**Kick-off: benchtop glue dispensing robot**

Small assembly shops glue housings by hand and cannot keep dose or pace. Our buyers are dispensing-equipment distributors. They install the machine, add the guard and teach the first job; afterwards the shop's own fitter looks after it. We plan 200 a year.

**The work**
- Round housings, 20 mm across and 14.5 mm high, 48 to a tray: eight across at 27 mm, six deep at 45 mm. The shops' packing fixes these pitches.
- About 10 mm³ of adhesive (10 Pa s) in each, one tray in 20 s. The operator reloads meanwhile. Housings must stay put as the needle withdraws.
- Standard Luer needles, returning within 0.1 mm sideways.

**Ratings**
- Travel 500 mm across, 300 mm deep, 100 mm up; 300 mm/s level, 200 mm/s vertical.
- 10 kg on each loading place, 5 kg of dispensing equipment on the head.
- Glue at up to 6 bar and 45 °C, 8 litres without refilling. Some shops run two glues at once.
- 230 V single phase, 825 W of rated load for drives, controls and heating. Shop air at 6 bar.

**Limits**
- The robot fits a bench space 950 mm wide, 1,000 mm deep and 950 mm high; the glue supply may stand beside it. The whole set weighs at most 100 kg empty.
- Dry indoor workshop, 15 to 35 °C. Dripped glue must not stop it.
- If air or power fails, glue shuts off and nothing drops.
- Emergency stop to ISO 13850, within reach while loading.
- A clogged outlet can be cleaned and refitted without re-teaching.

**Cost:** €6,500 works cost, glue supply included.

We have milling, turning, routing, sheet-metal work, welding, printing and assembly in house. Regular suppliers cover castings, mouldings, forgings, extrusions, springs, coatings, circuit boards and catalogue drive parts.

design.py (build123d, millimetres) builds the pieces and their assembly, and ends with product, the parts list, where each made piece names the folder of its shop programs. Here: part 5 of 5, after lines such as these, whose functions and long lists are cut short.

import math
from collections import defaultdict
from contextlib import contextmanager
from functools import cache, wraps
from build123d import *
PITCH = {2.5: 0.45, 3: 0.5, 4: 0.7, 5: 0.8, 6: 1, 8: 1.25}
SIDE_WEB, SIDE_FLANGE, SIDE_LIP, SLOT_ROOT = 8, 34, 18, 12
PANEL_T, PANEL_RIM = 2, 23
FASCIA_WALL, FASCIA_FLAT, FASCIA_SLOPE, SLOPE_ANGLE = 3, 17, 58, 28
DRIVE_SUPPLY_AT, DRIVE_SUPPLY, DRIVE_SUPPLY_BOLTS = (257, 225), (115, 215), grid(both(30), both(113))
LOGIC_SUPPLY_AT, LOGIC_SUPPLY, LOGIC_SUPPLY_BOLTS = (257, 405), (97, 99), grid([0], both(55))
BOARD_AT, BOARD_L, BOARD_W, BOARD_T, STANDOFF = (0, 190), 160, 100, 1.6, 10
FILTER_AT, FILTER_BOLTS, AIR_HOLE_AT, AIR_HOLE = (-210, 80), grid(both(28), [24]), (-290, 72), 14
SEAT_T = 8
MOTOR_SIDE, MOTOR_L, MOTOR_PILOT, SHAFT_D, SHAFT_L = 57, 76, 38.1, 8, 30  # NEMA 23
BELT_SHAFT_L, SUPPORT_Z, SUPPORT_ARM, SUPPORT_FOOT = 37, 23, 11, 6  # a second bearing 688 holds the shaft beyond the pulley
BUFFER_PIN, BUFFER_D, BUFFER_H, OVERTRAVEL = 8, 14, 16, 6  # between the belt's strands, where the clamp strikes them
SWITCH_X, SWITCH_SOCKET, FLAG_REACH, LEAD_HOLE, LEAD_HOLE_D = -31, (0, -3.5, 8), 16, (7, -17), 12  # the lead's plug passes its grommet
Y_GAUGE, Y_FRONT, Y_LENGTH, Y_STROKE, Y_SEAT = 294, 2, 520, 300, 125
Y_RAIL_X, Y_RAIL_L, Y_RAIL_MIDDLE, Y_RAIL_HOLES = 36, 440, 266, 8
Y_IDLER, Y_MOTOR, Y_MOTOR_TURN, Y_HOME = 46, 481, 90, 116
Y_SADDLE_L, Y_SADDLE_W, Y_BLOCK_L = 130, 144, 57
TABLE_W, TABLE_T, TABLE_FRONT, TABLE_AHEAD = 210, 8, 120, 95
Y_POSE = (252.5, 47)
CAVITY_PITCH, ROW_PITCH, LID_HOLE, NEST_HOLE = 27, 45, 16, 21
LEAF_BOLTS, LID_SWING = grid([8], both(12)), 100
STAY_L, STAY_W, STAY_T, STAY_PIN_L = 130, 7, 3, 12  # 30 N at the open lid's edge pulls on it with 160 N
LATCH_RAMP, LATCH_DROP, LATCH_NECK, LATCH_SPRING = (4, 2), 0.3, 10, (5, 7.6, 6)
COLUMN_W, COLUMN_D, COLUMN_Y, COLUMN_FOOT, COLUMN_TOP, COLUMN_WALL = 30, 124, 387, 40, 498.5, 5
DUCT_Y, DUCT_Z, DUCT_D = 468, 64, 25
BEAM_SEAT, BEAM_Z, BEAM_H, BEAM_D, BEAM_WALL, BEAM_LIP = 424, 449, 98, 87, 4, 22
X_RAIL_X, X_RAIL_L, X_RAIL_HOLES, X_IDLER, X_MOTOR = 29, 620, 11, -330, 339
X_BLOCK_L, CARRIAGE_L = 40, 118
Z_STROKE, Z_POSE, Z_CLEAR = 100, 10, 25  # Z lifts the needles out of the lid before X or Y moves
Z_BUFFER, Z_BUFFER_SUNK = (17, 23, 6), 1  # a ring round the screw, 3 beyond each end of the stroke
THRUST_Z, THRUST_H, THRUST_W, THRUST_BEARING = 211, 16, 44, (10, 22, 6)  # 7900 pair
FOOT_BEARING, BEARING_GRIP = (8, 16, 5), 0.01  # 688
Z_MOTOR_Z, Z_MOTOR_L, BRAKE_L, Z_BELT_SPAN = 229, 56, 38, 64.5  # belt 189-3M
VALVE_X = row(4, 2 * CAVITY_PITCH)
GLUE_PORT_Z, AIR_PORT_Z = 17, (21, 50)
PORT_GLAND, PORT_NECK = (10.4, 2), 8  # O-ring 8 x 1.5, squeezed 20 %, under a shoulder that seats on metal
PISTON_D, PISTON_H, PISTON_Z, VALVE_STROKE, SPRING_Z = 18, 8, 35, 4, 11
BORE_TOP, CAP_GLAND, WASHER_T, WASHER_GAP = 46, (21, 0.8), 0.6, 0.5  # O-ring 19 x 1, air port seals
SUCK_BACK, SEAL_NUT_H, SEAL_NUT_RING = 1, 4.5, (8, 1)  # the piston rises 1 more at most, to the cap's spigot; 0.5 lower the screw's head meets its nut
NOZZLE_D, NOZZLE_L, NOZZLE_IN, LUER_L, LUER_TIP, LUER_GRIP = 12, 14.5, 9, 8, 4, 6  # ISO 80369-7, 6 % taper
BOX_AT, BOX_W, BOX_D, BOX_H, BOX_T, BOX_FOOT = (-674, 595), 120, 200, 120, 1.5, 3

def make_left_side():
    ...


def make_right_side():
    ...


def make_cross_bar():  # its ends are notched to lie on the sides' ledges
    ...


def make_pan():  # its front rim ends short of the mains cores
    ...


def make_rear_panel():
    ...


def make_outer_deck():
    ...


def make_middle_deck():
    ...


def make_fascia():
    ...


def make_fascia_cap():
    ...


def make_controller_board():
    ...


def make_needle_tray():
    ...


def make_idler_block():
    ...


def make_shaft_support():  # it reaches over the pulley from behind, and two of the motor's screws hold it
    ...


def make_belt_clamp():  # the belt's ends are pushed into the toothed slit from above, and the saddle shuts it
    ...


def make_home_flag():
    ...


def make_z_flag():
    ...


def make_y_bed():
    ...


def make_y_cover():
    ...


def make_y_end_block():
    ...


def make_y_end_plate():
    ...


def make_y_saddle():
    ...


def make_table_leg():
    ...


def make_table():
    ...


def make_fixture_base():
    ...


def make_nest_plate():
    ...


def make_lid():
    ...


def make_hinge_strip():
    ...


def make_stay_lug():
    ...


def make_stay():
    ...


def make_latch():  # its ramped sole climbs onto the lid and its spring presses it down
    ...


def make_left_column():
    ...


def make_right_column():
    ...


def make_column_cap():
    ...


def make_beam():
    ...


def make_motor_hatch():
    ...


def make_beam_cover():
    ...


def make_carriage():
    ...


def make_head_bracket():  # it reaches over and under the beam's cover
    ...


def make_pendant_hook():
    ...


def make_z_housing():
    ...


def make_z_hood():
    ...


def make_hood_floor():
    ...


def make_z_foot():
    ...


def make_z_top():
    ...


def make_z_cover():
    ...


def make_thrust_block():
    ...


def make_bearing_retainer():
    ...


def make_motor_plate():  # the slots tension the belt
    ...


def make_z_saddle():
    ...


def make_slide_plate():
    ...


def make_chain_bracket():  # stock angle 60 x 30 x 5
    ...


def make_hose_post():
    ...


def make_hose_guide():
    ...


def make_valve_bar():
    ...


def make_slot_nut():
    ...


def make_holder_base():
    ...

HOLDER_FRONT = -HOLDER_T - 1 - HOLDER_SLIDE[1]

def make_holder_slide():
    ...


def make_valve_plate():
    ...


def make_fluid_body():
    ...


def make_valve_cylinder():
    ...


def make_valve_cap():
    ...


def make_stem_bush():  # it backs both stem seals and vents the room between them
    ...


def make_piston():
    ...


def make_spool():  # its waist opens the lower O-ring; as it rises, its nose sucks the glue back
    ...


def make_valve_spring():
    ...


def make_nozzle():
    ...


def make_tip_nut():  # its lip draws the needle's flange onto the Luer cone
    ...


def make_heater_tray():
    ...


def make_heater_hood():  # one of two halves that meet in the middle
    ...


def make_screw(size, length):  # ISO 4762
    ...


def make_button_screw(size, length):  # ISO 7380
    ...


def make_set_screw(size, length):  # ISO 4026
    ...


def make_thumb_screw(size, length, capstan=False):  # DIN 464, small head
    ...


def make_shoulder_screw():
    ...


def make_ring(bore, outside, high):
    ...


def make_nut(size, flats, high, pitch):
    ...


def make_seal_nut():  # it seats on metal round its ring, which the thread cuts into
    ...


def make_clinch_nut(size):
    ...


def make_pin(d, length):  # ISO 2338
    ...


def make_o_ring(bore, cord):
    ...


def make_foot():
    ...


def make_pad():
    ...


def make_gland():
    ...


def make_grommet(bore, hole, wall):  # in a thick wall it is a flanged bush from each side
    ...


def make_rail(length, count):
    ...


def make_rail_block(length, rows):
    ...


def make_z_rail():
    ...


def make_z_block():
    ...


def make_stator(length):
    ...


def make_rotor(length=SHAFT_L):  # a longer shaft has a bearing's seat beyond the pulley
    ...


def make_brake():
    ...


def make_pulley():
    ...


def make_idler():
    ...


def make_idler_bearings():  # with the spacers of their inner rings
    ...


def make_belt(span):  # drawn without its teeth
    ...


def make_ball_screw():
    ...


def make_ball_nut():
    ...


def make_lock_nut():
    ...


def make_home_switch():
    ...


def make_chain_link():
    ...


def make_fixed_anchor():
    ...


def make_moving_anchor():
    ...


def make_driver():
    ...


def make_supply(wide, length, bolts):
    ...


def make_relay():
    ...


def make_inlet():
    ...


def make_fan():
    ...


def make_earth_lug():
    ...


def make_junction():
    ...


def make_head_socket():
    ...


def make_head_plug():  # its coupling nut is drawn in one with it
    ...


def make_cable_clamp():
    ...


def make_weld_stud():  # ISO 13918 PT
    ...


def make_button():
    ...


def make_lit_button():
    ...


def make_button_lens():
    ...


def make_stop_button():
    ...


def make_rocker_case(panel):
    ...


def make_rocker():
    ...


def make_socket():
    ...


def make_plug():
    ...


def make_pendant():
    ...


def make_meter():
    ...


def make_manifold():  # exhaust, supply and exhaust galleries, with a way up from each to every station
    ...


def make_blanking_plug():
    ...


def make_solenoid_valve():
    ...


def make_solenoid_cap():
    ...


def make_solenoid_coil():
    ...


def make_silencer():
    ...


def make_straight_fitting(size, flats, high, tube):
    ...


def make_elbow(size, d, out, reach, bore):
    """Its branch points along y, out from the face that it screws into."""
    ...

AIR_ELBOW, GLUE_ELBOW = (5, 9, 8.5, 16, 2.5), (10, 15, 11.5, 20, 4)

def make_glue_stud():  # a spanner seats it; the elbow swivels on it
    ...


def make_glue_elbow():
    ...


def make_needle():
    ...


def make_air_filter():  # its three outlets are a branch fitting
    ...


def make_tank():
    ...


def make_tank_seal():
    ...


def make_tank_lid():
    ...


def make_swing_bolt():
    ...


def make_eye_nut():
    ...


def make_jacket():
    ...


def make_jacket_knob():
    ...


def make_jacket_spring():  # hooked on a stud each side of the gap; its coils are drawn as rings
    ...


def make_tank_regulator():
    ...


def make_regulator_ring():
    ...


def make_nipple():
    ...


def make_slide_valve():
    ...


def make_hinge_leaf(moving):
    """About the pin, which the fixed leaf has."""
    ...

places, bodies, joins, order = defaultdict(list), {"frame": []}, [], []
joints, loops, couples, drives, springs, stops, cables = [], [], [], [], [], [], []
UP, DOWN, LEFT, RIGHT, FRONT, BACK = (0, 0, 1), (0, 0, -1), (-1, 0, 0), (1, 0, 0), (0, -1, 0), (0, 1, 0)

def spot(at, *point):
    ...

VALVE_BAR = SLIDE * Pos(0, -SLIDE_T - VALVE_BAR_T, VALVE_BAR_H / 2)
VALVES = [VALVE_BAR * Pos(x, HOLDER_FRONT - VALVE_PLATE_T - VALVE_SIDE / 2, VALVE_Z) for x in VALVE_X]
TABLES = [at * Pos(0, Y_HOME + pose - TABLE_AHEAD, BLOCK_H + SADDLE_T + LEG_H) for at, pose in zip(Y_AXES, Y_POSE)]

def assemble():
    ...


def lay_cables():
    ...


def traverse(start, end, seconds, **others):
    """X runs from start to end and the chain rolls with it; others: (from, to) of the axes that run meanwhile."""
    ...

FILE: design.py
def shot(lift):
    valves = lambda at: {f"valve {k}": at for k in range(1, len(VALVE_X) + 1)}
    return [{"move": {"Z": -6}, "seconds": 0.25}, {"move": valves(-VALVE_STROKE), "seconds": 0.1}, {"move": valves(0), "seconds": 0.1}, {"move": {"Z": lift}, "seconds": 0.3}]


def show():
    second_row = Y_POSE[0] - Y_POSE[1]
    return [*shot(Z_CLEAR), *traverse(0, -CAVITY_PITCH, 0.2), *shot(70),
            *traverse(-CAVITY_PITCH, Y_GAUGE, 1.4, Y1=(0, -Y_POSE[0]), Y2=(0, second_row)), *shot(Z_CLEAR),
            {"move": {"Y2": second_row - ROW_PITCH, "latch 1": 90}, "seconds": 0.4}, *shot(Z_CLEAR),
            {"move": {"Y2": second_row - 2 * ROW_PITCH, "lid 1": LID_SWING}, "seconds": 0.8}, *shot(70)]


# ---------------------------------------------------------------- parts list

def made(material, finish):
    return {"material": material, "finish": finish}


def bought(name, material=None, finish=None, grams=None):
    return {key: value for key, value in (("bought", name), ("material", material), ("finish", finish), ("grams", grams)) if value}


def threads(part):
    """The threads in a piece's hole table."""
    return [{"male": hole["kind"] == "stud", "d": hole["d"], "pitch": hole["pitch"], "from": hole["at"],
             "to": [a + way * hole["depth"] for a, way in zip(hole["at"], hole["way"])]} for hole in part.holes if "pitch" in hole]


EXTRUDED, MILLED = made("aluminium 6063-T6", "#dde0e2 aluminium"), made("aluminium 6061-T6", "#dde0e2 aluminium")
STAINLESS, WETTED = made("stainless steel 304", "stainless steel"), made("stainless steel 303", "stainless steel")
BROWN, GREEN = made("phenolic laminate", "#d98b57 plastic"), made("phenolic laminate", "#6cc4ad plastic")
SHEET, BLACK_STEEL = made("aluminium 5052-H32", "#dde0e2 aluminium"), made("steel DC01", "black paint")
MOTOR = "stepper motor NEMA 23, 57 x 76, 2 N m, 3 A, 1.8 degrees, shaft 8 x 37 with a bearing seat at its end, flange tapped M4"
BRAKED_MOTOR = "stepper motor NEMA 23, 57 x 56, 1.2 N m, 3 A, shaft 8 x 30, flange tapped M4, with 24 V power-off brake"
Y_GUIDE, X_GUIDE, Z_GUIDE = "linear guide EGR15U x 440 with EGH15CA blocks", "linear guide EGR15U x 620 with EGH15SA blocks", "linear guide MGN12 x 200 with MGN12C blocks"
IDLER = "toothed idler HTD 3M, 20 teeth, on two sealed ball bearings 695"
BALL_SCREW = "ball screw 12 x 10, C7, with nut SFS1210 and machined ends"
THRUST = "angular contact ball bearing 7900, 10 x 22 x 6"
CHAIN = "drag chain 15 x 40, pitch 20, half closed"
SOLENOID = "solenoid valve 5/2, M5, 24 V 2.5 W"
SWIVEL = "swivel elbow for 8 mm tube, on a stainless stud M10 x 1 with an O-ring neck, 10 bar"
SEAL_NUT = "sealing lock nut M5"
START = "push button 19 mm, ring lit green, 24 V"
ROCKER = "rocker switch 2-pole, lit, 250 V 16 A"
HINGE = "butt hinge 38 x 28, stainless"
TANK = "pressure tank 5 l, stainless, 6 bar, with dip tubes, relief valve and PT100 sensor"
REGULATOR = "pressure regulator with gauge, 0.5 to 6 bar"
JACKET = "silicone heating jacket 230 V 200 W with thermostat and thermal fuse"

PARTS = {
    "Left side": EXTRUDED,
    "Right side": EXTRUDED,
    "Cross bar": MILLED,
    "Pan": made("galvanised steel DX51D", "zinc steel"),
    "Rear panel": SHEET,
    "Outer deck": STAINLESS,
    "Middle deck": STAINLESS,
    "Fascia": EXTRUDED,
    "Fascia cap": STAINLESS,
    "Controller board": made("FR4", "green plastic"),
    "Needle tray": made("acrylic", "clear"),
    "Idler block": MILLED,
    "Shaft support": MILLED,
    "Belt clamp": MILLED,
    "Home flag": STAINLESS,
    "Z flag": STAINLESS,
    "Y bed": EXTRUDED,
    "Y cover": EXTRUDED,
    "Y end block": MILLED,
    "Y end plate": STAINLESS,
    "Y saddle": MILLED,
    "Table leg": MILLED,
    "Table": MILLED,
    "Fixture base": BROWN,
    "Nest plate": BROWN,
    "Lid": GREEN,
    "Hinge strip": GREEN,
    "Stay lug": MILLED,
    "Stay": STAINLESS,
    "Latch": made("PA12", "white plastic"),
    "Left column": EXTRUDED,
    "Right column": EXTRUDED,
    "Column cap": STAINLESS,
    "Beam": EXTRUDED,
    "Motor hatch": STAINLESS,
    "Beam cover": EXTRUDED,
    "Carriage": MILLED,
    "Head bracket": MILLED,
    "Pendant hook": STAINLESS,
    "Z housing": EXTRUDED,
    "Z hood": EXTRUDED,
    "Hood floor": STAINLESS,
    "Z foot": MILLED,
    "Z top": MILLED,
    "Z cover": SHEET,
    "Thrust block": MILLED,
    "Bearing retainer": STAINLESS,
    "Motor plate": MILLED,
    "Z saddle": MILLED,
    "Slide plate": MILLED,
    "Chain bracket": EXTRUDED,
    "Hose post": EXTRUDED,
    "Hose guide": SHEET,
    "Valve bar": EXTRUDED,
    "Slot nut": STAINLESS,
    "Holder base": MILLED,
    "Holder slide": MILLED,
    "Valve plate": MILLED,
    "Fluid body": WETTED,
    "Valve cylinder": made("aluminium 6063-T6", "#e08a2e aluminium"),
    "Valve cap": MILLED,
    "Stem bush": made("brass C360", "brass"),
    "Piston": made("brass C360", "brass"),
    "Spool": WETTED,
    "Valve spring": made("stainless steel 304", "stainless steel"),
    "Nozzle": WETTED,
    "Tip nut": WETTED,
    "Heater tray": BLACK_STEEL,
    "Heater hood": made("aluminium 6063-T6", "#3a3e42 aluminium"),
    "Y rail": bought(Y_GUIDE, "steel", "steel", 550),
    "Y block": bought(Y_GUIDE, "steel", "steel", 150),
    "X rail": bought(X_GUIDE, "steel", "steel", 760),
    "X block": bought(X_GUIDE, "steel", "steel", 90),
    "Z rail": bought(Z_GUIDE, "steel", "steel", 130),
    "Z block": bought(Z_GUIDE, "steel", "steel", 34),
    "Motor": bought(MOTOR, "steel", "black paint", 1050),
    "Motor rotor": bought(MOTOR, "steel", "steel", 30),
    "Z motor": bought(BRAKED_MOTOR, "steel", "black paint", 680),
    "Z motor rotor": bought(BRAKED_MOTOR, "steel", "steel", 30),
    "Z brake": bought(BRAKED_MOTOR, "steel", "zinc steel", 350),
    "Pulley": bought("timing pulley HTD 3M, 20 teeth, for a 15 mm belt, bore 8", "aluminium", "aluminium", 14),
    "Idler": bought(IDLER, "aluminium", "aluminium", 7),
    "Idler bearings": bought(IDLER, "steel", "steel", 6),
    "Shaft bearing inner": bought("BEARING 688"),
    "Shaft bearing outer": bought("BEARING 688"),
    "Y belt": bought("timing belt HTD 3M x 15, polyurethane with steel cords, 930 long", "rubber", "white plastic", 35),
    "X belt": bought("timing belt HTD 3M x 15, polyurethane with steel cords, 1398 long", "rubber", "white plastic", 50),
    "Z belt": bought("timing belt HTD 189-3M-15", "rubber", "black rubber", 7),
    "Ball screw": bought(BALL_SCREW, "steel", "steel", 190),
    "Ball nut": bought(BALL_SCREW, "steel", "steel", 120),
    "Lock nut": bought("bearing lock nut M10 x 1, self-locking", "steel", "blackened steel", 5),
    "Thrust bearing inner": bought(THRUST, "steel", "steel", 4),
    "Thrust bearing outer": bought(THRUST, "steel", "steel", 5),
    "Foot bearing inner": bought("BEARING 688"),
    "Foot bearing outer": bought("BEARING 688"),
    "Home switch": bought("slotted optical switch, 5 mm gap, 24 V NPN", "PC", "black plastic", 4),
    "Buffer": bought("urethane sleeve 14 x 16 for an 8 mm pin", "TPU", "black rubber", 2),
    "Z buffer": bought("urethane ring 17 x 23 x 6", "TPU", "black rubber", 1.4),
    "Foot": bought("rubber foot 36 x 20 with M8 stud", "rubber", "black rubber", 35),
    "Chain link": bought(CHAIN, "PA6-GF30", "#45494e plastic", 7),
    "Fixed anchor": bought("fixed end bracket for drag chain 15 x 40", "PA6-GF30", "#45494e plastic", 6),
    "Moving anchor": bought("moving end bracket for drag chain 15 x 40", "PA6-GF30", "#45494e plastic", 6),
    "Stepper driver": bought("microstep driver 20-50 V, 4.2 A peak, with an alarm output that conducts while it is ready", "aluminium", "black paint", 280),
    "Drive supply": bought("power supply 230 V to 36 V 9.7 A 350 W", "aluminium", "aluminium", 760),
    "Logic supply": bought("power supply 230 V to 24 V 3.2 A 75 W", "aluminium", "aluminium", 300),
    "Stop relay": bought("power relay 2-pole 25 A with force-guided mirror contact, coil 24 V", "PC", "black plastic", 90),
    "Inrush limiter": bought("inrush limiter 48 V 16 A, 2 ohm with timed bypass", "PC", "grey plastic", 60),
    "Mains inlet": bought("mains inlet C14 with filter and 4 A fuse", "PA6", "black plastic", 60),
    "Fan": bought("fan 60 x 15, 24 V 2 W", "PBT-GF30", "black plastic", 35),
    "Earth lug": bought("ring terminal M4", "copper", "tin", 1),
    "Junction": bought("distribution strip 24 V with seven keyed sockets", "PA6", "grey plastic", 14),
    "Head socket": bought("panel connector M12 with pigtail and plug, 4 pins for the motor, 12 for the loom", "brass", "chrome", 14),
    "Head plug": bought("angled connector M12, moulded on its drag-chain cable", "PA6", "black plastic", 16),
    "Cable clamp": bought("self-adhesive cable clamp for a 6 mm bundle", "PA6", "white plastic", 1),
    "Start button": bought(START, "stainless steel", "chrome", 18),
    "Start lens": bought(START, "PC", "#35d04a plastic", 1),
    "Button": bought("push button 19 mm, stainless, 24 V", "stainless steel", "chrome", 18),
    "Button nut": bought("panel nut M19 x 1", "brass", "chrome", 3),
    "Stop button": bought("emergency stop button 16 mm, 2 NC, twist to release", "PC", "#e8281e plastic", 15),
    "Stop nut": bought("panel nut M16 x 1", "PA6", "black plastic", 1),
    "Mains switch": bought(ROCKER, "PA6", "black plastic", 12),
    "Heater switch": bought(ROCKER, "PA6", "black plastic", 12),
    "Rocker": bought(ROCKER, "PC", "#f0301c plastic", 2),
    "Pendant socket": bought("D-sub 9 socket", "steel", "zinc steel", 8),
    "Pendant plug": bought("D-sub 9 plug, moulded on its cable", "PVC", "black plastic", 20),
    "Pendant": bought("teach pendant with display, keys and emergency stop (2 NC), 24 V, RS-485", "ABS", "#aab2bc plastic", 480),
    "Temperature controller": bought("temperature controller 48 x 48, 230 V, relay output 3 A", "ABS", "#20242a plastic", 150),
    "Manifold": bought("valve manifold, 4 stations", "aluminium", "aluminium", 190),
    "Solenoid valve": bought(SOLENOID, "aluminium", "aluminium", 55),
    "Solenoid cap": bought(SOLENOID, "PA6", "black plastic", 5),
    "Solenoid coil": bought(SOLENOID, "PA6", "black plastic", 55),
    "Silencer": bought("sintered brass silencer M10 x 1", "brass", "brass", 10),
    "Blanking plug": bought("blanking plug M10 x 1", "brass", "chrome", 4),
    "Air fitting": bought("push-in fitting M5 for 4 mm tube", "brass", "chrome", 4),
    "Hose fitting": bought("compression fitting M10 x 1 for 8 mm tube", "stainless steel", "stainless steel", 20),
    "Tank air fitting": bought("push-in fitting M10 x 1 for 6 mm tube", "brass", "chrome", 15),
    "Air elbow": bought("push-in elbow M5 for 4 mm tube", "PBT-GF30", "white plastic", 4),
    "Supply elbow": bought("push-in elbow M10 x 1 for 8 mm tube", "PBT-GF30", "white plastic", 12),
    "Glue elbow": bought(SWIVEL, "PP", "#1f7fe8 plastic", 4),
    "Glue stud": bought(SWIVEL, "stainless steel", "stainless steel", 8),
    "Needle": bought("dispensing needle 16 G with flanged Luer hub", "stainless steel", "stainless steel", 4),
    "Air filter": bought("air filter-regulator G1/4 with gauge, bracket and three outlets, 10 bar", "aluminium", "grey paint", 260),
    "Stem seal": bought("ORING 3.8x1.9", "rubber FKM"),
    "Piston seal": bought("ORING 14.5x2", "rubber NBR"),
    "Cap seal": bought("ORING 19x1", "rubber NBR"),
    "Air port seal": bought("sealing ring for M5", "rubber NBR", "black rubber", 0.1),
    "Glue port seal": bought("ORING 8x1.5", "rubber FKM"),
    "Tank": bought(TANK, "stainless steel", "stainless steel", 2700),
    "Tank seal": bought(TANK, "rubber FKM", "white plastic", 8),
    "Tank lid": bought(TANK, "stainless steel", "stainless steel", 1700),
    "Swing bolt": bought(TANK, "stainless steel", "stainless steel", 60),
    "Eye nut": bought(TANK, "stainless steel", "stainless steel", 55),
    "Jacket": bought(JACKET, "silicone", "#e8601c plastic", 420),
    "Jacket knob": bought(JACKET, "bakelite", "black plastic", 15),
    "Jacket spring": bought(JACKET, "stainless steel", "stainless steel", 8),
    "Nipple": bought("hexagon nipple M10 x 1", "brass", "brass", 35),
    "Tank regulator": bought(REGULATOR, "zinc", "black plastic", 170),
    "Regulator ring": bought(REGULATOR, "PA6", "#e0303a plastic", 2),
    "Slide valve": bought("hand slide valve 3/2", "aluminium", "#1f7fe8 aluminium", 60),
    "Hinge": bought(HINGE, "stainless steel", "stainless steel", 8),
    "Hinge leaf": bought(HINGE, "stainless steel", "stainless steel", 6),
    "Shoulder screw": bought("shoulder screw 4 x 16, M3 x 7", "stainless steel", "stainless steel", 3),
    "Wave spring": bought("crest-to-crest wave spring 5 x 7.6, free height 10, 7.5 N a mm", "stainless spring steel 301", "stainless steel", 0.4),
    "Standoff": bought("STANDOFF M3x10"),
    "Earth stud": bought("STUD M4x12"),
    "Weld stud": bought("weld stud M4 x 10, stainless", "stainless steel 304", "stainless steel", 1),
    "Clinch nut M3": bought("CLINCH M3"),
    "Clinch nut M4": bought("CLINCH M4"),
    "Nut M4": bought("ISO4032 M4"),
    "Lock nut M4": bought("ISO10511 M4"),
    "Washer M6": bought("ISO7089 M6"),
    "Tooth washer": bought("toothed lock washer DIN 6797 for M4", "spring steel", "zinc steel", 0.2),
    "Seal nut": bought(SEAL_NUT, "stainless steel", "stainless steel", 2),
    "Seal nut ring": bought(SEAL_NUT, "rubber NBR", "black rubber", 0.1),
    "Gland": bought("GLAND M12"),
    "Gland nut": bought("lock nut M12 x 1.5", "PA6", "black plastic", 1),
    "Air grommet": bought("grommet 9 x 14 x 2", "rubber", "black rubber", 1),
    "Lead grommet": bought("grommet 9.5 x 12 x 8", "rubber", "black rubber", 1),
    "Beam grommet": bought("grommet 22.5 x 25 x 4", "rubber", "black rubber", 2),
    "Column grommet": bought("grommet 22.5 x 25 x 5", "rubber", "black rubber", 2),
    "Side grommet": bought("grommet 22.5 x 25 x 13", "rubber", "black rubber", 3),
    "Pad": bought("FOOT 10x3"),
    "Button screw M2.5x6": bought("ISO7380 M2.5x6", finish="stainless steel"),
    "Button screw M3x5": bought("ISO7380 M3x5", finish="stainless steel"),
    "Button screw M3x6": bought("ISO7380 M3x6", finish="stainless steel"),
    "Button screw M3x8": bought("ISO7380 M3x8", finish="stainless steel"),
    "Button screw M3x10": bought("ISO7380 M3x10", finish="stainless steel"),
    "Button screw M4x6": bought("ISO7380 M4x6", finish="stainless steel"),
    "Button screw M4x8": bought("ISO7380 M4x8", finish="stainless steel"),
    "Button screw M4x10": bought("ISO7380 M4x10", finish="stainless steel"),
    "Button screw M4x16": bought("ISO7380 M4x16", finish="stainless steel"),
    "Button screw M4x20": bought("ISO7380 M4x20", finish="stainless steel"),
    "Button screw M4x25": bought("ISO7380 M4x25", finish="stainless steel"),
    "Button screw M4x30": bought("ISO7380 M4x30", finish="stainless steel"),
    "Button screw M5x16": bought("ISO7380 M5x16", finish="stainless steel"),
    "Dowel 3x8": bought("ISO2338 3x8"),
    "Dowel 3x12": bought("ISO2338 3x12"),
    "Dowel 4x16": bought("ISO2338 4x16"),
    "Dowel 4x40": bought("ISO2338 4x40"),
    "Dowel 5x28": bought("ISO2338 5x28"),
    "Dowel 6x16": bought("ISO2338 6x16"),
    "Dowel 6x28": bought("ISO2338 6x28"),
    "Dowel 6x45": bought("ISO2338 6x45"),
    "Dowel 8x24": bought("ISO2338 8x24"),
    "Screw M3x6": bought("ISO4762 M3x6", finish="stainless steel"),
    "Screw M3x10": bought("ISO4762 M3x10", finish="stainless steel"),
    "Screw M3x14": bought("ISO4762 M3x14", finish="stainless steel"),
    "Screw M3x35": bought("ISO4762 M3x35", finish="stainless steel"),
    "Screw M3x70": bought("ISO4762 M3x70", finish="stainless steel"),
    "Screw M4x6": bought("ISO4762 M4x6", finish="stainless steel"),
    "Screw M4x8": bought("ISO4762 M4x8", finish="stainless steel"),
    "Screw M4x10": bought("ISO4762 M4x10", finish="stainless steel"),
    "Screw M4x12": bought("ISO4762 M4x12", finish="stainless steel"),
    "Screw M4x14": bought("ISO4762 M4x14", finish="stainless steel"),
    "Screw M4x16": bought("ISO4762 M4x16", finish="stainless steel"),
    "Screw M4x20": bought("ISO4762 M4x20", finish="stainless steel"),
    "Screw M4x25": bought("ISO4762 M4x25", finish="stainless steel"),
    "Screw M5x12": bought("ISO4762 M5x12", finish="stainless steel"),
    "Screw M5x16": bought("ISO4762 M5x16", finish="stainless steel"),
    "Screw M5x25": bought("ISO4762 M5x25", finish="stainless steel"),
    "Screw M5x40": bought("ISO4762 M5x40", finish="stainless steel"),
    "Screw M6x30": bought("ISO4762 M6x30", finish="stainless steel"),
    "Screw M6x40": bought("ISO4762 M6x40", finish="stainless steel"),
    "Screw M8x25": bought("ISO4762 M8x25", finish="stainless steel"),
    "Set screw M4x5": bought("ISO4026 M4x5"),
    "Thumb screw M4x10": bought("knurled capstan screw M4 x 10", "stainless steel", "stainless steel"),
    "Thumb screw M4x25": bought("knurled thumb screw M4 x 25", "stainless steel", "stainless steel"),
    "Thumb screw M5x25": bought("knurled thumb screw M5 x 25", "stainless steel", "stainless steel"),
}


def listed(name, part):
    entry = dict(PARTS[name])
    if "bought" not in entry:
        entry["folder"] = name.lower().replace(" ", "_")
    if threads(part) and not entry.get("bought", "").startswith(("ISO", "GLAND")):
        entry["threads"] = threads(part)
    return entry


if __name__ == "__main__":
    assemble()
    lay_cables()
    assembly = Compound(children=[
        *[at * make_left_side() for at in places["Left side"]],  # Left side
        *[at * make_right_side() for at in places["Right side"]],  # Right side
        *[at * make_cross_bar() for at in places["Cross bar"]],  # Cross bar
        *[at * make_pan() for at in places["Pan"]],  # Pan
        *[at * make_rear_panel() for at in places["Rear panel"]],  # Rear panel
        *[at * make_outer_deck() for at in places["Outer deck"]],  # Outer deck
        *[at * make_middle_deck() for at in places["Middle deck"]],  # Middle deck
        *[at * make_fascia() for at in places["Fascia"]],  # Fascia
        *[at * make_fascia_cap() for at in places["Fascia cap"]],  # Fascia cap
        *[at * make_controller_board() for at in places["Controller board"]],  # Controller board
        *[at * make_needle_tray() for at in places["Needle tray"]],  # Needle tray
        *[at * make_idler_block() for at in places["Idler block"]],  # Idler block
        *[at * make_shaft_support() for at in places["Shaft support"]],  # Shaft support
        *[at * make_belt_clamp() for at in places["Belt clamp"]],  # Belt clamp
        *[at * make_home_flag() for at in places["Home flag"]],  # Home flag
        *[at * make_z_flag() for at in places["Z flag"]],  # Z flag
        *[at * make_y_bed() for at in places["Y bed"]],  # Y bed
        *[at * make_y_cover() for at in places["Y cover"]],  # Y cover
        *[at * make_y_end_block() for at in places["Y end block"]],  # Y end block
        *[at * make_y_end_plate() for at in places["Y end plate"]],  # Y end plate
        *[at * make_y_saddle() for at in places["Y saddle"]],  # Y saddle
        *[at * make_table_leg() for at in places["Table leg"]],  # Table leg
        *[at * make_table() for at in places["Table"]],  # Table
        *[at * make_fixture_base() for at in places["Fixture base"]],  # Fixture base
        *[at * make_nest_plate() for at in places["Nest plate"]],  # Nest plate
        *[at * make_lid() for at in places["Lid"]],  # Lid
        *[at * make_hinge_strip() for at in places["Hinge strip"]],  # Hinge strip
        *[at * make_stay_lug() for at in places["Stay lug"]],  # Stay lug
        *[at * make_stay() for at in places["Stay"]],  # Stay
        *[at * make_latch() for at in places["Latch"]],  # Latch
        *[at * make_left_column() for at in places["Left column"]],  # Left column
        *[at * make_right_column() for at in places["Right column"]],  # Right column
        *[at * make_column_cap() for at in places["Column cap"]],  # Column cap
        *[at * make_beam() for at in places["Beam"]],  # Beam
        *[at * make_motor_hatch() for at in places["Motor hatch"]],  # Motor hatch
        *[at * make_beam_cover() for at in places["Beam cover"]],  # Beam cover
        *[at * make_carriage() for at in places["Carriage"]],  # Carriage
        *[at * make_head_bracket() for at in places["Head bracket"]],  # Head bracket
        *[at * make_pendant_hook() for at in places["Pendant hook"]],  # Pendant hook
        *[at * make_z_housing() for at in places["Z housing"]],  # Z housing
        *[at * make_z_hood() for at in places["Z hood"]],  # Z hood
        *[at * make_hood_floor() for at in places["Hood floor"]],  # Hood floor
        *[at * make_z_foot() for at in places["Z foot"]],  # Z foot
        *[at * make_z_top() for at in places["Z top"]],  # Z top
        *[at * make_z_cover() for at in places["Z cover"]],  # Z cover
        *[at * make_thrust_block() for at in places["Thrust block"]],  # Thrust block
        *[at * make_bearing_retainer() for at in places["Bearing retainer"]],  # Bearing retainer
        *[at * make_motor_plate() for at in places["Motor plate"]],  # Motor plate
        *[at * make_z_saddle() for at in places["Z saddle"]],  # Z saddle
        *[at * make_slide_plate() for at in places["Slide plate"]],  # Slide plate
        *[at * make_chain_bracket() for at in places["Chain bracket"]],  # Chain bracket
        *[at * make_hose_post() for at in places["Hose post"]],  # Hose post
        *[at * make_hose_guide() for at in places["Hose guide"]],  # Hose guide
        *[at * make_valve_bar() for at in places["Valve bar"]],  # Valve bar
        *[at * make_slot_nut() for at in places["Slot nut"]],  # Slot nut
        *[at * make_holder_base() for at in places["Holder base"]],  # Holder base
        *[at * make_holder_slide() for at in places["Holder slide"]],  # Holder slide

        *[at * make_valve_plate() for at in places["Valve plate"]],  # Valve plate
        *[at * make_fluid_body() for at in places["Fluid body"]],  # Fluid body
        *[at * make_valve_cylinder() for at in places["Valve cylinder"]],  # Valve cylinder
        *[at * make_valve_cap() for at in places["Valve cap"]],  # Valve cap
        *[at * make_stem_bush() for at in places["Stem bush"]],  # Stem bush
        *[at * make_piston() for at in places["Piston"]],  # Piston
        *[at * make_spool() for at in places["Spool"]],  # Spool
        *[at * make_valve_spring() for at in places["Valve spring"]],  # Valve spring
        *[at * make_nozzle() for at in places["Nozzle"]],  # Nozzle
        *[at * make_tip_nut() for at in places["Tip nut"]],  # Tip nut
        *[at * make_heater_tray() for at in places["Heater tray"]],  # Heater tray
        *[at * make_heater_hood() for at in places["Heater hood"]],  # Heater hood
        *[at * make_rail(Y_RAIL_L, Y_RAIL_HOLES) for at in places["Y rail"]],  # Y rail
        *[at * make_rail_block(Y_BLOCK_L, 2) for at in places["Y block"]],  # Y block
        *[at * make_rail(X_RAIL_L, X_RAIL_HOLES) for at in places["X rail"]],  # X rail
        *[at * make_rail_block(X_BLOCK_L, 1) for at in places["X block"]],  # X block
        *[at * make_z_rail() for at in places["Z rail"]],  # Z rail
        *[at * make_z_block() for at in places["Z block"]],  # Z block
        *[at * make_stator(MOTOR_L) for at in places["Motor"]],  # Motor
        *[at * make_rotor(BELT_SHAFT_L) for at in places["Motor rotor"]],  # Motor rotor
        *[at * make_stator(Z_MOTOR_L) for at in places["Z motor"]],  # Z motor
        *[at * make_rotor() for at in places["Z motor rotor"]],  # Z motor rotor
        *[at * make_brake() for at in places["Z brake"]],  # Z brake
        *[at * make_pulley() for at in places["Pulley"]],  # Pulley
        *[at * make_idler() for at in places["Idler"]],  # Idler
        *[at * make_idler_bearings() for at in places["Idler bearings"]],  # Idler bearings
        *[at * make_ring(FOOT_BEARING[0], 10.6, FOOT_BEARING[2]) for at in places["Shaft bearing inner"]],  # Shaft bearing inner
        *[at * make_ring(10.7, *FOOT_BEARING[1:]) for at in places["Shaft bearing outer"]],  # Shaft bearing outer
        *[at * make_belt(Y_MOTOR - Y_IDLER) for at in places["Y belt"]],  # Y belt
        *[at * make_belt(X_MOTOR - X_IDLER) for at in places["X belt"]],  # X belt
        *[at * make_belt(Z_BELT_SPAN) for at in places["Z belt"]],  # Z belt
        *[at * make_ball_screw() for at in places["Ball screw"]],  # Ball screw
        *[at * make_ball_nut() for at in places["Ball nut"]],  # Ball nut
        *[at * make_lock_nut() for at in places["Lock nut"]],  # Lock nut
        *[at * make_ring(THRUST_BEARING[0], 15.9, THRUST_BEARING[2]) for at in places["Thrust bearing inner"]],  # Thrust bearing inner
        *[at * make_ring(16, *THRUST_BEARING[1:]) for at in places["Thrust bearing outer"]],  # Thrust bearing outer
        *[at * make_ring(FOOT_BEARING[0], 10.6, FOOT_BEARING[2]) for at in places["Foot bearing inner"]],  # Foot bearing inner
        *[at * make_ring(10.7, *FOOT_BEARING[1:]) for at in places["Foot bearing outer"]],  # Foot bearing outer
        *[at * make_home_switch() for at in places["Home switch"]],  # Home switch
        *[at * make_ring(BUFFER_PIN - 0.2, BUFFER_D, BUFFER_H) for at in places["Buffer"]],  # Buffer
        *[at * make_ring(*Z_BUFFER) for at in places["Z buffer"]],  # Z buffer
        *[at * make_foot() for at in places["Foot"]],  # Foot
        *[at * make_chain_link() for at in places["Chain link"]],  # Chain link
        *[at * make_fixed_anchor() for at in places["Fixed anchor"]],  # Fixed anchor
        *[at * make_moving_anchor() for at in places["Moving anchor"]],  # Moving anchor
        *[at * make_driver() for at in places["Stepper driver"]],  # Stepper driver
        *[at * make_supply(*DRIVE_SUPPLY, tuple(DRIVE_SUPPLY_BOLTS)) for at in places["Drive supply"]],  # Drive supply
        *[at * make_supply(*LOGIC_SUPPLY, tuple(LOGIC_SUPPLY_BOLTS)) for at in places["Logic supply"]],  # Logic supply
        *[at * make_relay() for at in places["Stop relay"]],  # Stop relay
        *[at * make_relay() for at in places["Inrush limiter"]],  # Inrush limiter
        *[at * make_inlet() for at in places["Mains inlet"]],  # Mains inlet
        *[at * make_fan() for at in places["Fan"]],  # Fan
        *[at * make_earth_lug() for at in places["Earth lug"]],  # Earth lug
        *[at * make_junction() for at in places["Junction"]],  # Junction
        *[at * make_head_socket() for at in places["Head socket"]],  # Head socket
        *[at * make_head_plug() for at in places["Head plug"]],  # Head plug
        *[at * make_cable_clamp() for at in places["Cable clamp"]],  # Cable clamp
        *[at * make_lit_button() for at in places["Start button"]],  # Start button
        *[at * make_button_lens() for at in places["Start lens"]],  # Start lens
        *[at * make_button() for at in places["Button"]],  # Button
        *[at * make_nut(19, 22, 3, 1) for at in places["Button nut"]],  # Button nut
        *[at * make_stop_button() for at in places["Stop button"]],  # Stop button
        *[at * make_nut(16, 19, 3, 1) for at in places["Stop nut"]],  # Stop nut
        *[at * make_rocker_case(FASCIA_WALL) for at in places["Mains switch"]],  # Mains switch
        *[at * make_rocker_case(BOX_T) for at in places["Heater switch"]],  # Heater switch
        *[at * make_rocker() for at in places["Rocker"]],  # Rocker
        *[at * make_socket() for at in places["Pendant socket"]],  # Pendant socket
        *[at * make_plug() for at in places["Pendant plug"]],  # Pendant plug
        *[at * make_pendant() for at in places["Pendant"]],  # Pendant
        *[at * make_meter() for at in places["Temperature controller"]],  # Temperature controller
        *[at * make_manifold() for at in places["Manifold"]],  # Manifold
        *[at * make_solenoid_valve() for at in places["Solenoid valve"]],  # Solenoid valve
        *[at * make_solenoid_cap() for at in places["Solenoid cap"]],  # Solenoid cap
        *[at * make_solenoid_coil() for at in places["Solenoid coil"]],  # Solenoid coil
        *[at * make_silencer() for at in places["Silencer"]],  # Silencer
        *[at * make_blanking_plug() for at in places["Blanking plug"]],  # Blanking plug
        *[at * make_straight_fitting(5, 10, 13, 4) for at in places["Air fitting"]],  # Air fitting
        *[at * make_straight_fitting(10, 15, 22, 8) for at in places["Hose fitting"]],  # Hose fitting
        *[at * make_straight_fitting(10, 15, 22, 6) for at in places["Tank air fitting"]],  # Tank air fitting
        *[at * make_elbow(*AIR_ELBOW) for at in places["Air elbow"]],  # Air elbow
        *[at * make_elbow(*GLUE_ELBOW) for at in places["Supply elbow"]],  # Supply elbow
        *[at * make_glue_elbow() for at in places["Glue elbow"]],  # Glue elbow
        *[at * make_glue_stud() for at in places["Glue stud"]],  # Glue stud
        *[at * make_needle() for at in places["Needle"]],  # Needle
        *[at * make_air_filter() for at in places["Air filter"]],  # Air filter
        *[at * make_o_ring(3.8, 1.9) for at in places["Stem seal"]],  # Stem seal
        *[at * make_o_ring(14.5, 2) for at in places["Piston seal"]],  # Piston seal
        *[at * make_o_ring(19, 1) for at in places["Cap seal"]],  # Cap seal
        *[at * make_ring(5, 8, WASHER_T) for at in places["Air port seal"]],  # Air port seal
        *[at * make_o_ring(PORT_NECK, 1.5) for at in places["Glue port seal"]],  # Glue port seal
        *[at * make_tank() for at in places["Tank"]],  # Tank
        *[at * make_tank_seal() for at in places["Tank seal"]],  # Tank seal
        *[at * make_tank_lid() for at in places["Tank lid"]],  # Tank lid
        *[at * make_swing_bolt() for at in places["Swing bolt"]],  # Swing bolt
        *[at * make_eye_nut() for at in places["Eye nut"]],  # Eye nut
        *[at * make_jacket() for at in places["Jacket"]],  # Jacket
        *[at * make_jacket_knob() for at in places["Jacket knob"]],  # Jacket knob
        *[at * make_jacket_spring() for at in places["Jacket spring"]],  # Jacket spring
        *[at * make_nipple() for at in places["Nipple"]],  # Nipple
        *[at * make_tank_regulator() for at in places["Tank regulator"]],  # Tank regulator
        *[at * make_regulator_ring() for at in places["Regulator ring"]],  # Regulator ring
        *[at * make_slide_valve() for at in places["Slide valve"]],  # Slide valve
        *[at * make_hinge_leaf(False) for at in places["Hinge"]],  # Hinge
        *[at * make_hinge_leaf(True) for at in places["Hinge leaf"]],  # Hinge leaf
        *[at * make_shoulder_screw() for at in places["Shoulder screw"]],  # Shoulder screw
        *[at * make_ring(*LATCH_SPRING) for at in places["Wave spring"]],  # Wave spring
        *[at * make_ring(3, 4.2, STANDOFF) for at in places["Standoff"]],  # Standoff
        *[at * make_pin(4, 12) for at in places["Earth stud"]],  # Earth stud
        *[at * make_weld_stud() for at in places["Weld stud"]],  # Weld stud
        *[at * make_clinch_nut(3) for at in places["Clinch nut M3"]],  # Clinch nut M3
        *[at * make_clinch_nut(4) for at in places["Clinch nut M4"]],  # Clinch nut M4
        *[at * make_nut(4, 7, 3.2, PITCH[4]) for at in places["Nut M4"]],  # Nut M4
        *[at * make_nut(4, 7, 5, PITCH[4]) for at in places["Lock nut M4"]],  # Lock nut M4
        *[at * make_ring(6.4, 12, 1.6) for at in places["Washer M6"]],  # Washer M6
        *[at * make_ring(4.3, 8, 0.5) for at in places["Tooth washer"]],  # Tooth washer
        *[at * make_seal_nut() for at in places["Seal nut"]],  # Seal nut
        *[at * make_ring(4.4, SEAL_NUT_RING[0], SEAL_NUT_RING[1] + 0.2) for at in places["Seal nut ring"]],  # Seal nut ring
        *[at * make_gland() for at in places["Gland"]],  # Gland
        *[at * make_nut(12, 17, 5, 1.5) for at in places["Gland nut"]],  # Gland nut
        *[at * make_grommet(9, AIR_HOLE, PANEL_T) for at in places["Air grommet"]],  # Air grommet
        *[at * make_grommet(9.5, LEAD_HOLE_D, SEAT_T) for at in places["Lead grommet"]],  # Lead grommet
        *[at * make_grommet(22.5, DUCT_D, BEAM_WALL) for at in places["Beam grommet"]],  # Beam grommet
        *[at * make_grommet(22.5, DUCT_D, COLUMN_WALL) for at in places["Column grommet"]],  # Column grommet
        *[at * make_grommet(22.5, DUCT_D, SIDE_WEB + COLUMN_WALL) for at in places["Side grommet"]],  # Side grommet
        *[at * make_pad() for at in places["Pad"]],  # Pad
        *[at * make_button_screw(2.5, 6) for at in places["Button screw M2.5x6"]],  # Button screw M2.5x6
        *[at * make_button_screw(3, 5) for at in places["Button screw M3x5"]],  # Button screw M3x5
        *[at * make_button_screw(3, 6) for at in places["Button screw M3x6"]],  # Button screw M3x6
        *[at * make_button_screw(3, 8) for at in places["Button screw M3x8"]],  # Button screw M3x8
        *[at * make_button_screw(3, 10) for at in places["Button screw M3x10"]],  # Button screw M3x10
        *[at * make_button_screw(4, 6) for at in places["Button screw M4x6"]],  # Button screw M4x6
        *[at * make_button_screw(4, 8) for at in places["Button screw M4x8"]],  # Button screw M4x8
        *[at * make_button_screw(4, 10) for at in places["Button screw M4x10"]],  # Button screw M4x10
        *[at * make_button_screw(4, 16) for at in places["Button screw M4x16"]],  # Button screw M4x16
        *[at * make_button_screw(4, 20) for at in places["Button screw M4x20"]],  # Button screw M4x20
        *[at * make_button_screw(4, 25) for at in places["Button screw M4x25"]],  # Button screw M4x25
        *[at * make_button_screw(4, 30) for at in places["Button screw M4x30"]],  # Button screw M4x30
        *[at * make_button_screw(5, 16) for at in places["Button screw M5x16"]],  # Button screw M5x16
        *[at * make_pin(3, 8) for at in places["Dowel 3x8"]],  # Dowel 3x8
        *[at * make_pin(3, STAY_PIN_L) for at in places["Dowel 3x12"]],  # Dowel 3x12
        *[at * make_pin(4, 16) for at in places["Dowel 4x16"]],  # Dowel 4x16
        *[at * make_pin(4, 40) for at in places["Dowel 4x40"]],  # Dowel 4x40
        *[at * make_pin(5, 28) for at in places["Dowel 5x28"]],  # Dowel 5x28
        *[at * make_pin(6, 16) for at in places["Dowel 6x16"]],  # Dowel 6x16
        *[at * make_pin(6, 28) for at in places["Dowel 6x28"]],  # Dowel 6x28
        *[at * make_pin(6, 45) for at in places["Dowel 6x45"]],  # Dowel 6x45
        *[at * make_pin(BUFFER_PIN, 24) for at in places["Dowel 8x24"]],  # Dowel 8x24
        *[at * make_screw(3, 6) for at in places["Screw M3x6"]],  # Screw M3x6
        *[at * make_screw(3, 10) for at in places["Screw M3x10"]],  # Screw M3x10
        *[at * make_screw(3, 14) for at in places["Screw M3x14"]],  # Screw M3x14
        *[at * make_screw(3, 35) for at in places["Screw M3x35"]],  # Screw M3x35
        *[at * make_screw(3, 70) for at in places["Screw M3x70"]],  # Screw M3x70
        *[at * make_screw(4, 6) for at in places["Screw M4x6"]],  # Screw M4x6
        *[at * make_screw(4, 8) for at in places["Screw M4x8"]],  # Screw M4x8
        *[at * make_screw(4, 10) for at in places["Screw M4x10"]],  # Screw M4x10
        *[at * make_screw(4, 12) for at in places["Screw M4x12"]],  # Screw M4x12
        *[at * make_screw(4, 14) for at in places["Screw M4x14"]],  # Screw M4x14
        *[at * make_screw(4, 16) for at in places["Screw M4x16"]],  # Screw M4x16
        *[at * make_screw(4, 20) for at in places["Screw M4x20"]],  # Screw M4x20
        *[at * make_screw(4, 25) for at in places["Screw M4x25"]],  # Screw M4x25
        *[at * make_screw(5, 12) for at in places["Screw M5x12"]],  # Screw M5x12
        *[at * make_screw(5, 16) for at in places["Screw M5x16"]],  # Screw M5x16
        *[at * make_screw(5, 25) for at in places["Screw M5x25"]],  # Screw M5x25
        *[at * make_screw(5, 40) for at in places["Screw M5x40"]],  # Screw M5x40
        *[at * make_screw(6, 30) for at in places["Screw M6x30"]],  # Screw M6x30
        *[at * make_screw(6, 40) for at in places["Screw M6x40"]],  # Screw M6x40
        *[at * make_screw(8, 25) for at in places["Screw M8x25"]],  # Screw M8x25
        *[at * make_set_screw(4, 5) for at in places["Set screw M4x5"]],  # Set screw M4x5
        *[at * make_thumb_screw(4, 10, True) for at in places["Thumb screw M4x10"]],  # Thumb screw M4x10
        *[at * make_thumb_screw(4, 25) for at in places["Thumb screw M4x25"]],  # Thumb screw M4x25
        *[at * make_thumb_screw(5, 25) for at in places["Thumb screw M5x25"]],  # Thumb screw M5x25
    ])

    drawn = dict(zip((name for name in PARTS for _ in places[name]), assembly.children))
    product = {
        "name": "Four-valve, twin-table glue dispensing robot",
        "yearly": 200,
        "pieces": {name: listed(name, drawn[name]) for name in PARTS},
        "bodies": bodies,
        "joins": joins,
        "joints": joints,
        "stops": stops,
        "loops": loops,
        "couples": couples,
        "drives": drives,
        "springs": springs,
        "cables": cables,
        "order": order,
        "show": show(),
        "tools": [{"on": "Valve bar-1", "at": spot(VALVE_BAR, 0, HOLDER_FRONT, 0), "payload_kg": 5},
                  *({"on": f"Table-{k}", "at": spot(at, 0, 0, TABLE_T), "payload_kg": 10} for k, at in enumerate(TABLES, 1))],
        "carries": [{"on": [f"Table-{k}"], "newtons": 100} for k in (1, 2)],
        "beside": ["Tank-1", "Tank-2", "Heater tray-1"],  # units that stand by themselves, tied to the robot only by hoses
        "spec": {"grams": 70000 + 13000,
                 "volts": 230, "watts": 825, "hot": {"Jacket-1": 55, "Jacket-2": 55},
                 "mates": [["Y bed-1", "NEMA 23"], ["Motor plate-1", "NEMA 23"]],
                 "loads": [{"on": "Valve bar-1", "newtons": 50, "way": DOWN}, *({"in": f"{name}-1", "bar": 6} for name in ("Fluid body", "Valve cylinder"))],
                 "flows": [{"of": "glue", "bar": 6, "in": spot(at, 4, 0, GLUE_PORT_Z), "out": spot(at, 0, 0, 3 - NOZZLE_L - LUER_L), "bore": 1.2,
                            "open": {f"valve {k}": -VALVE_STROKE}, "shut": {f"valve {k}": 0}} for k, at in enumerate(VALVES[::-1], 1)]},
    }
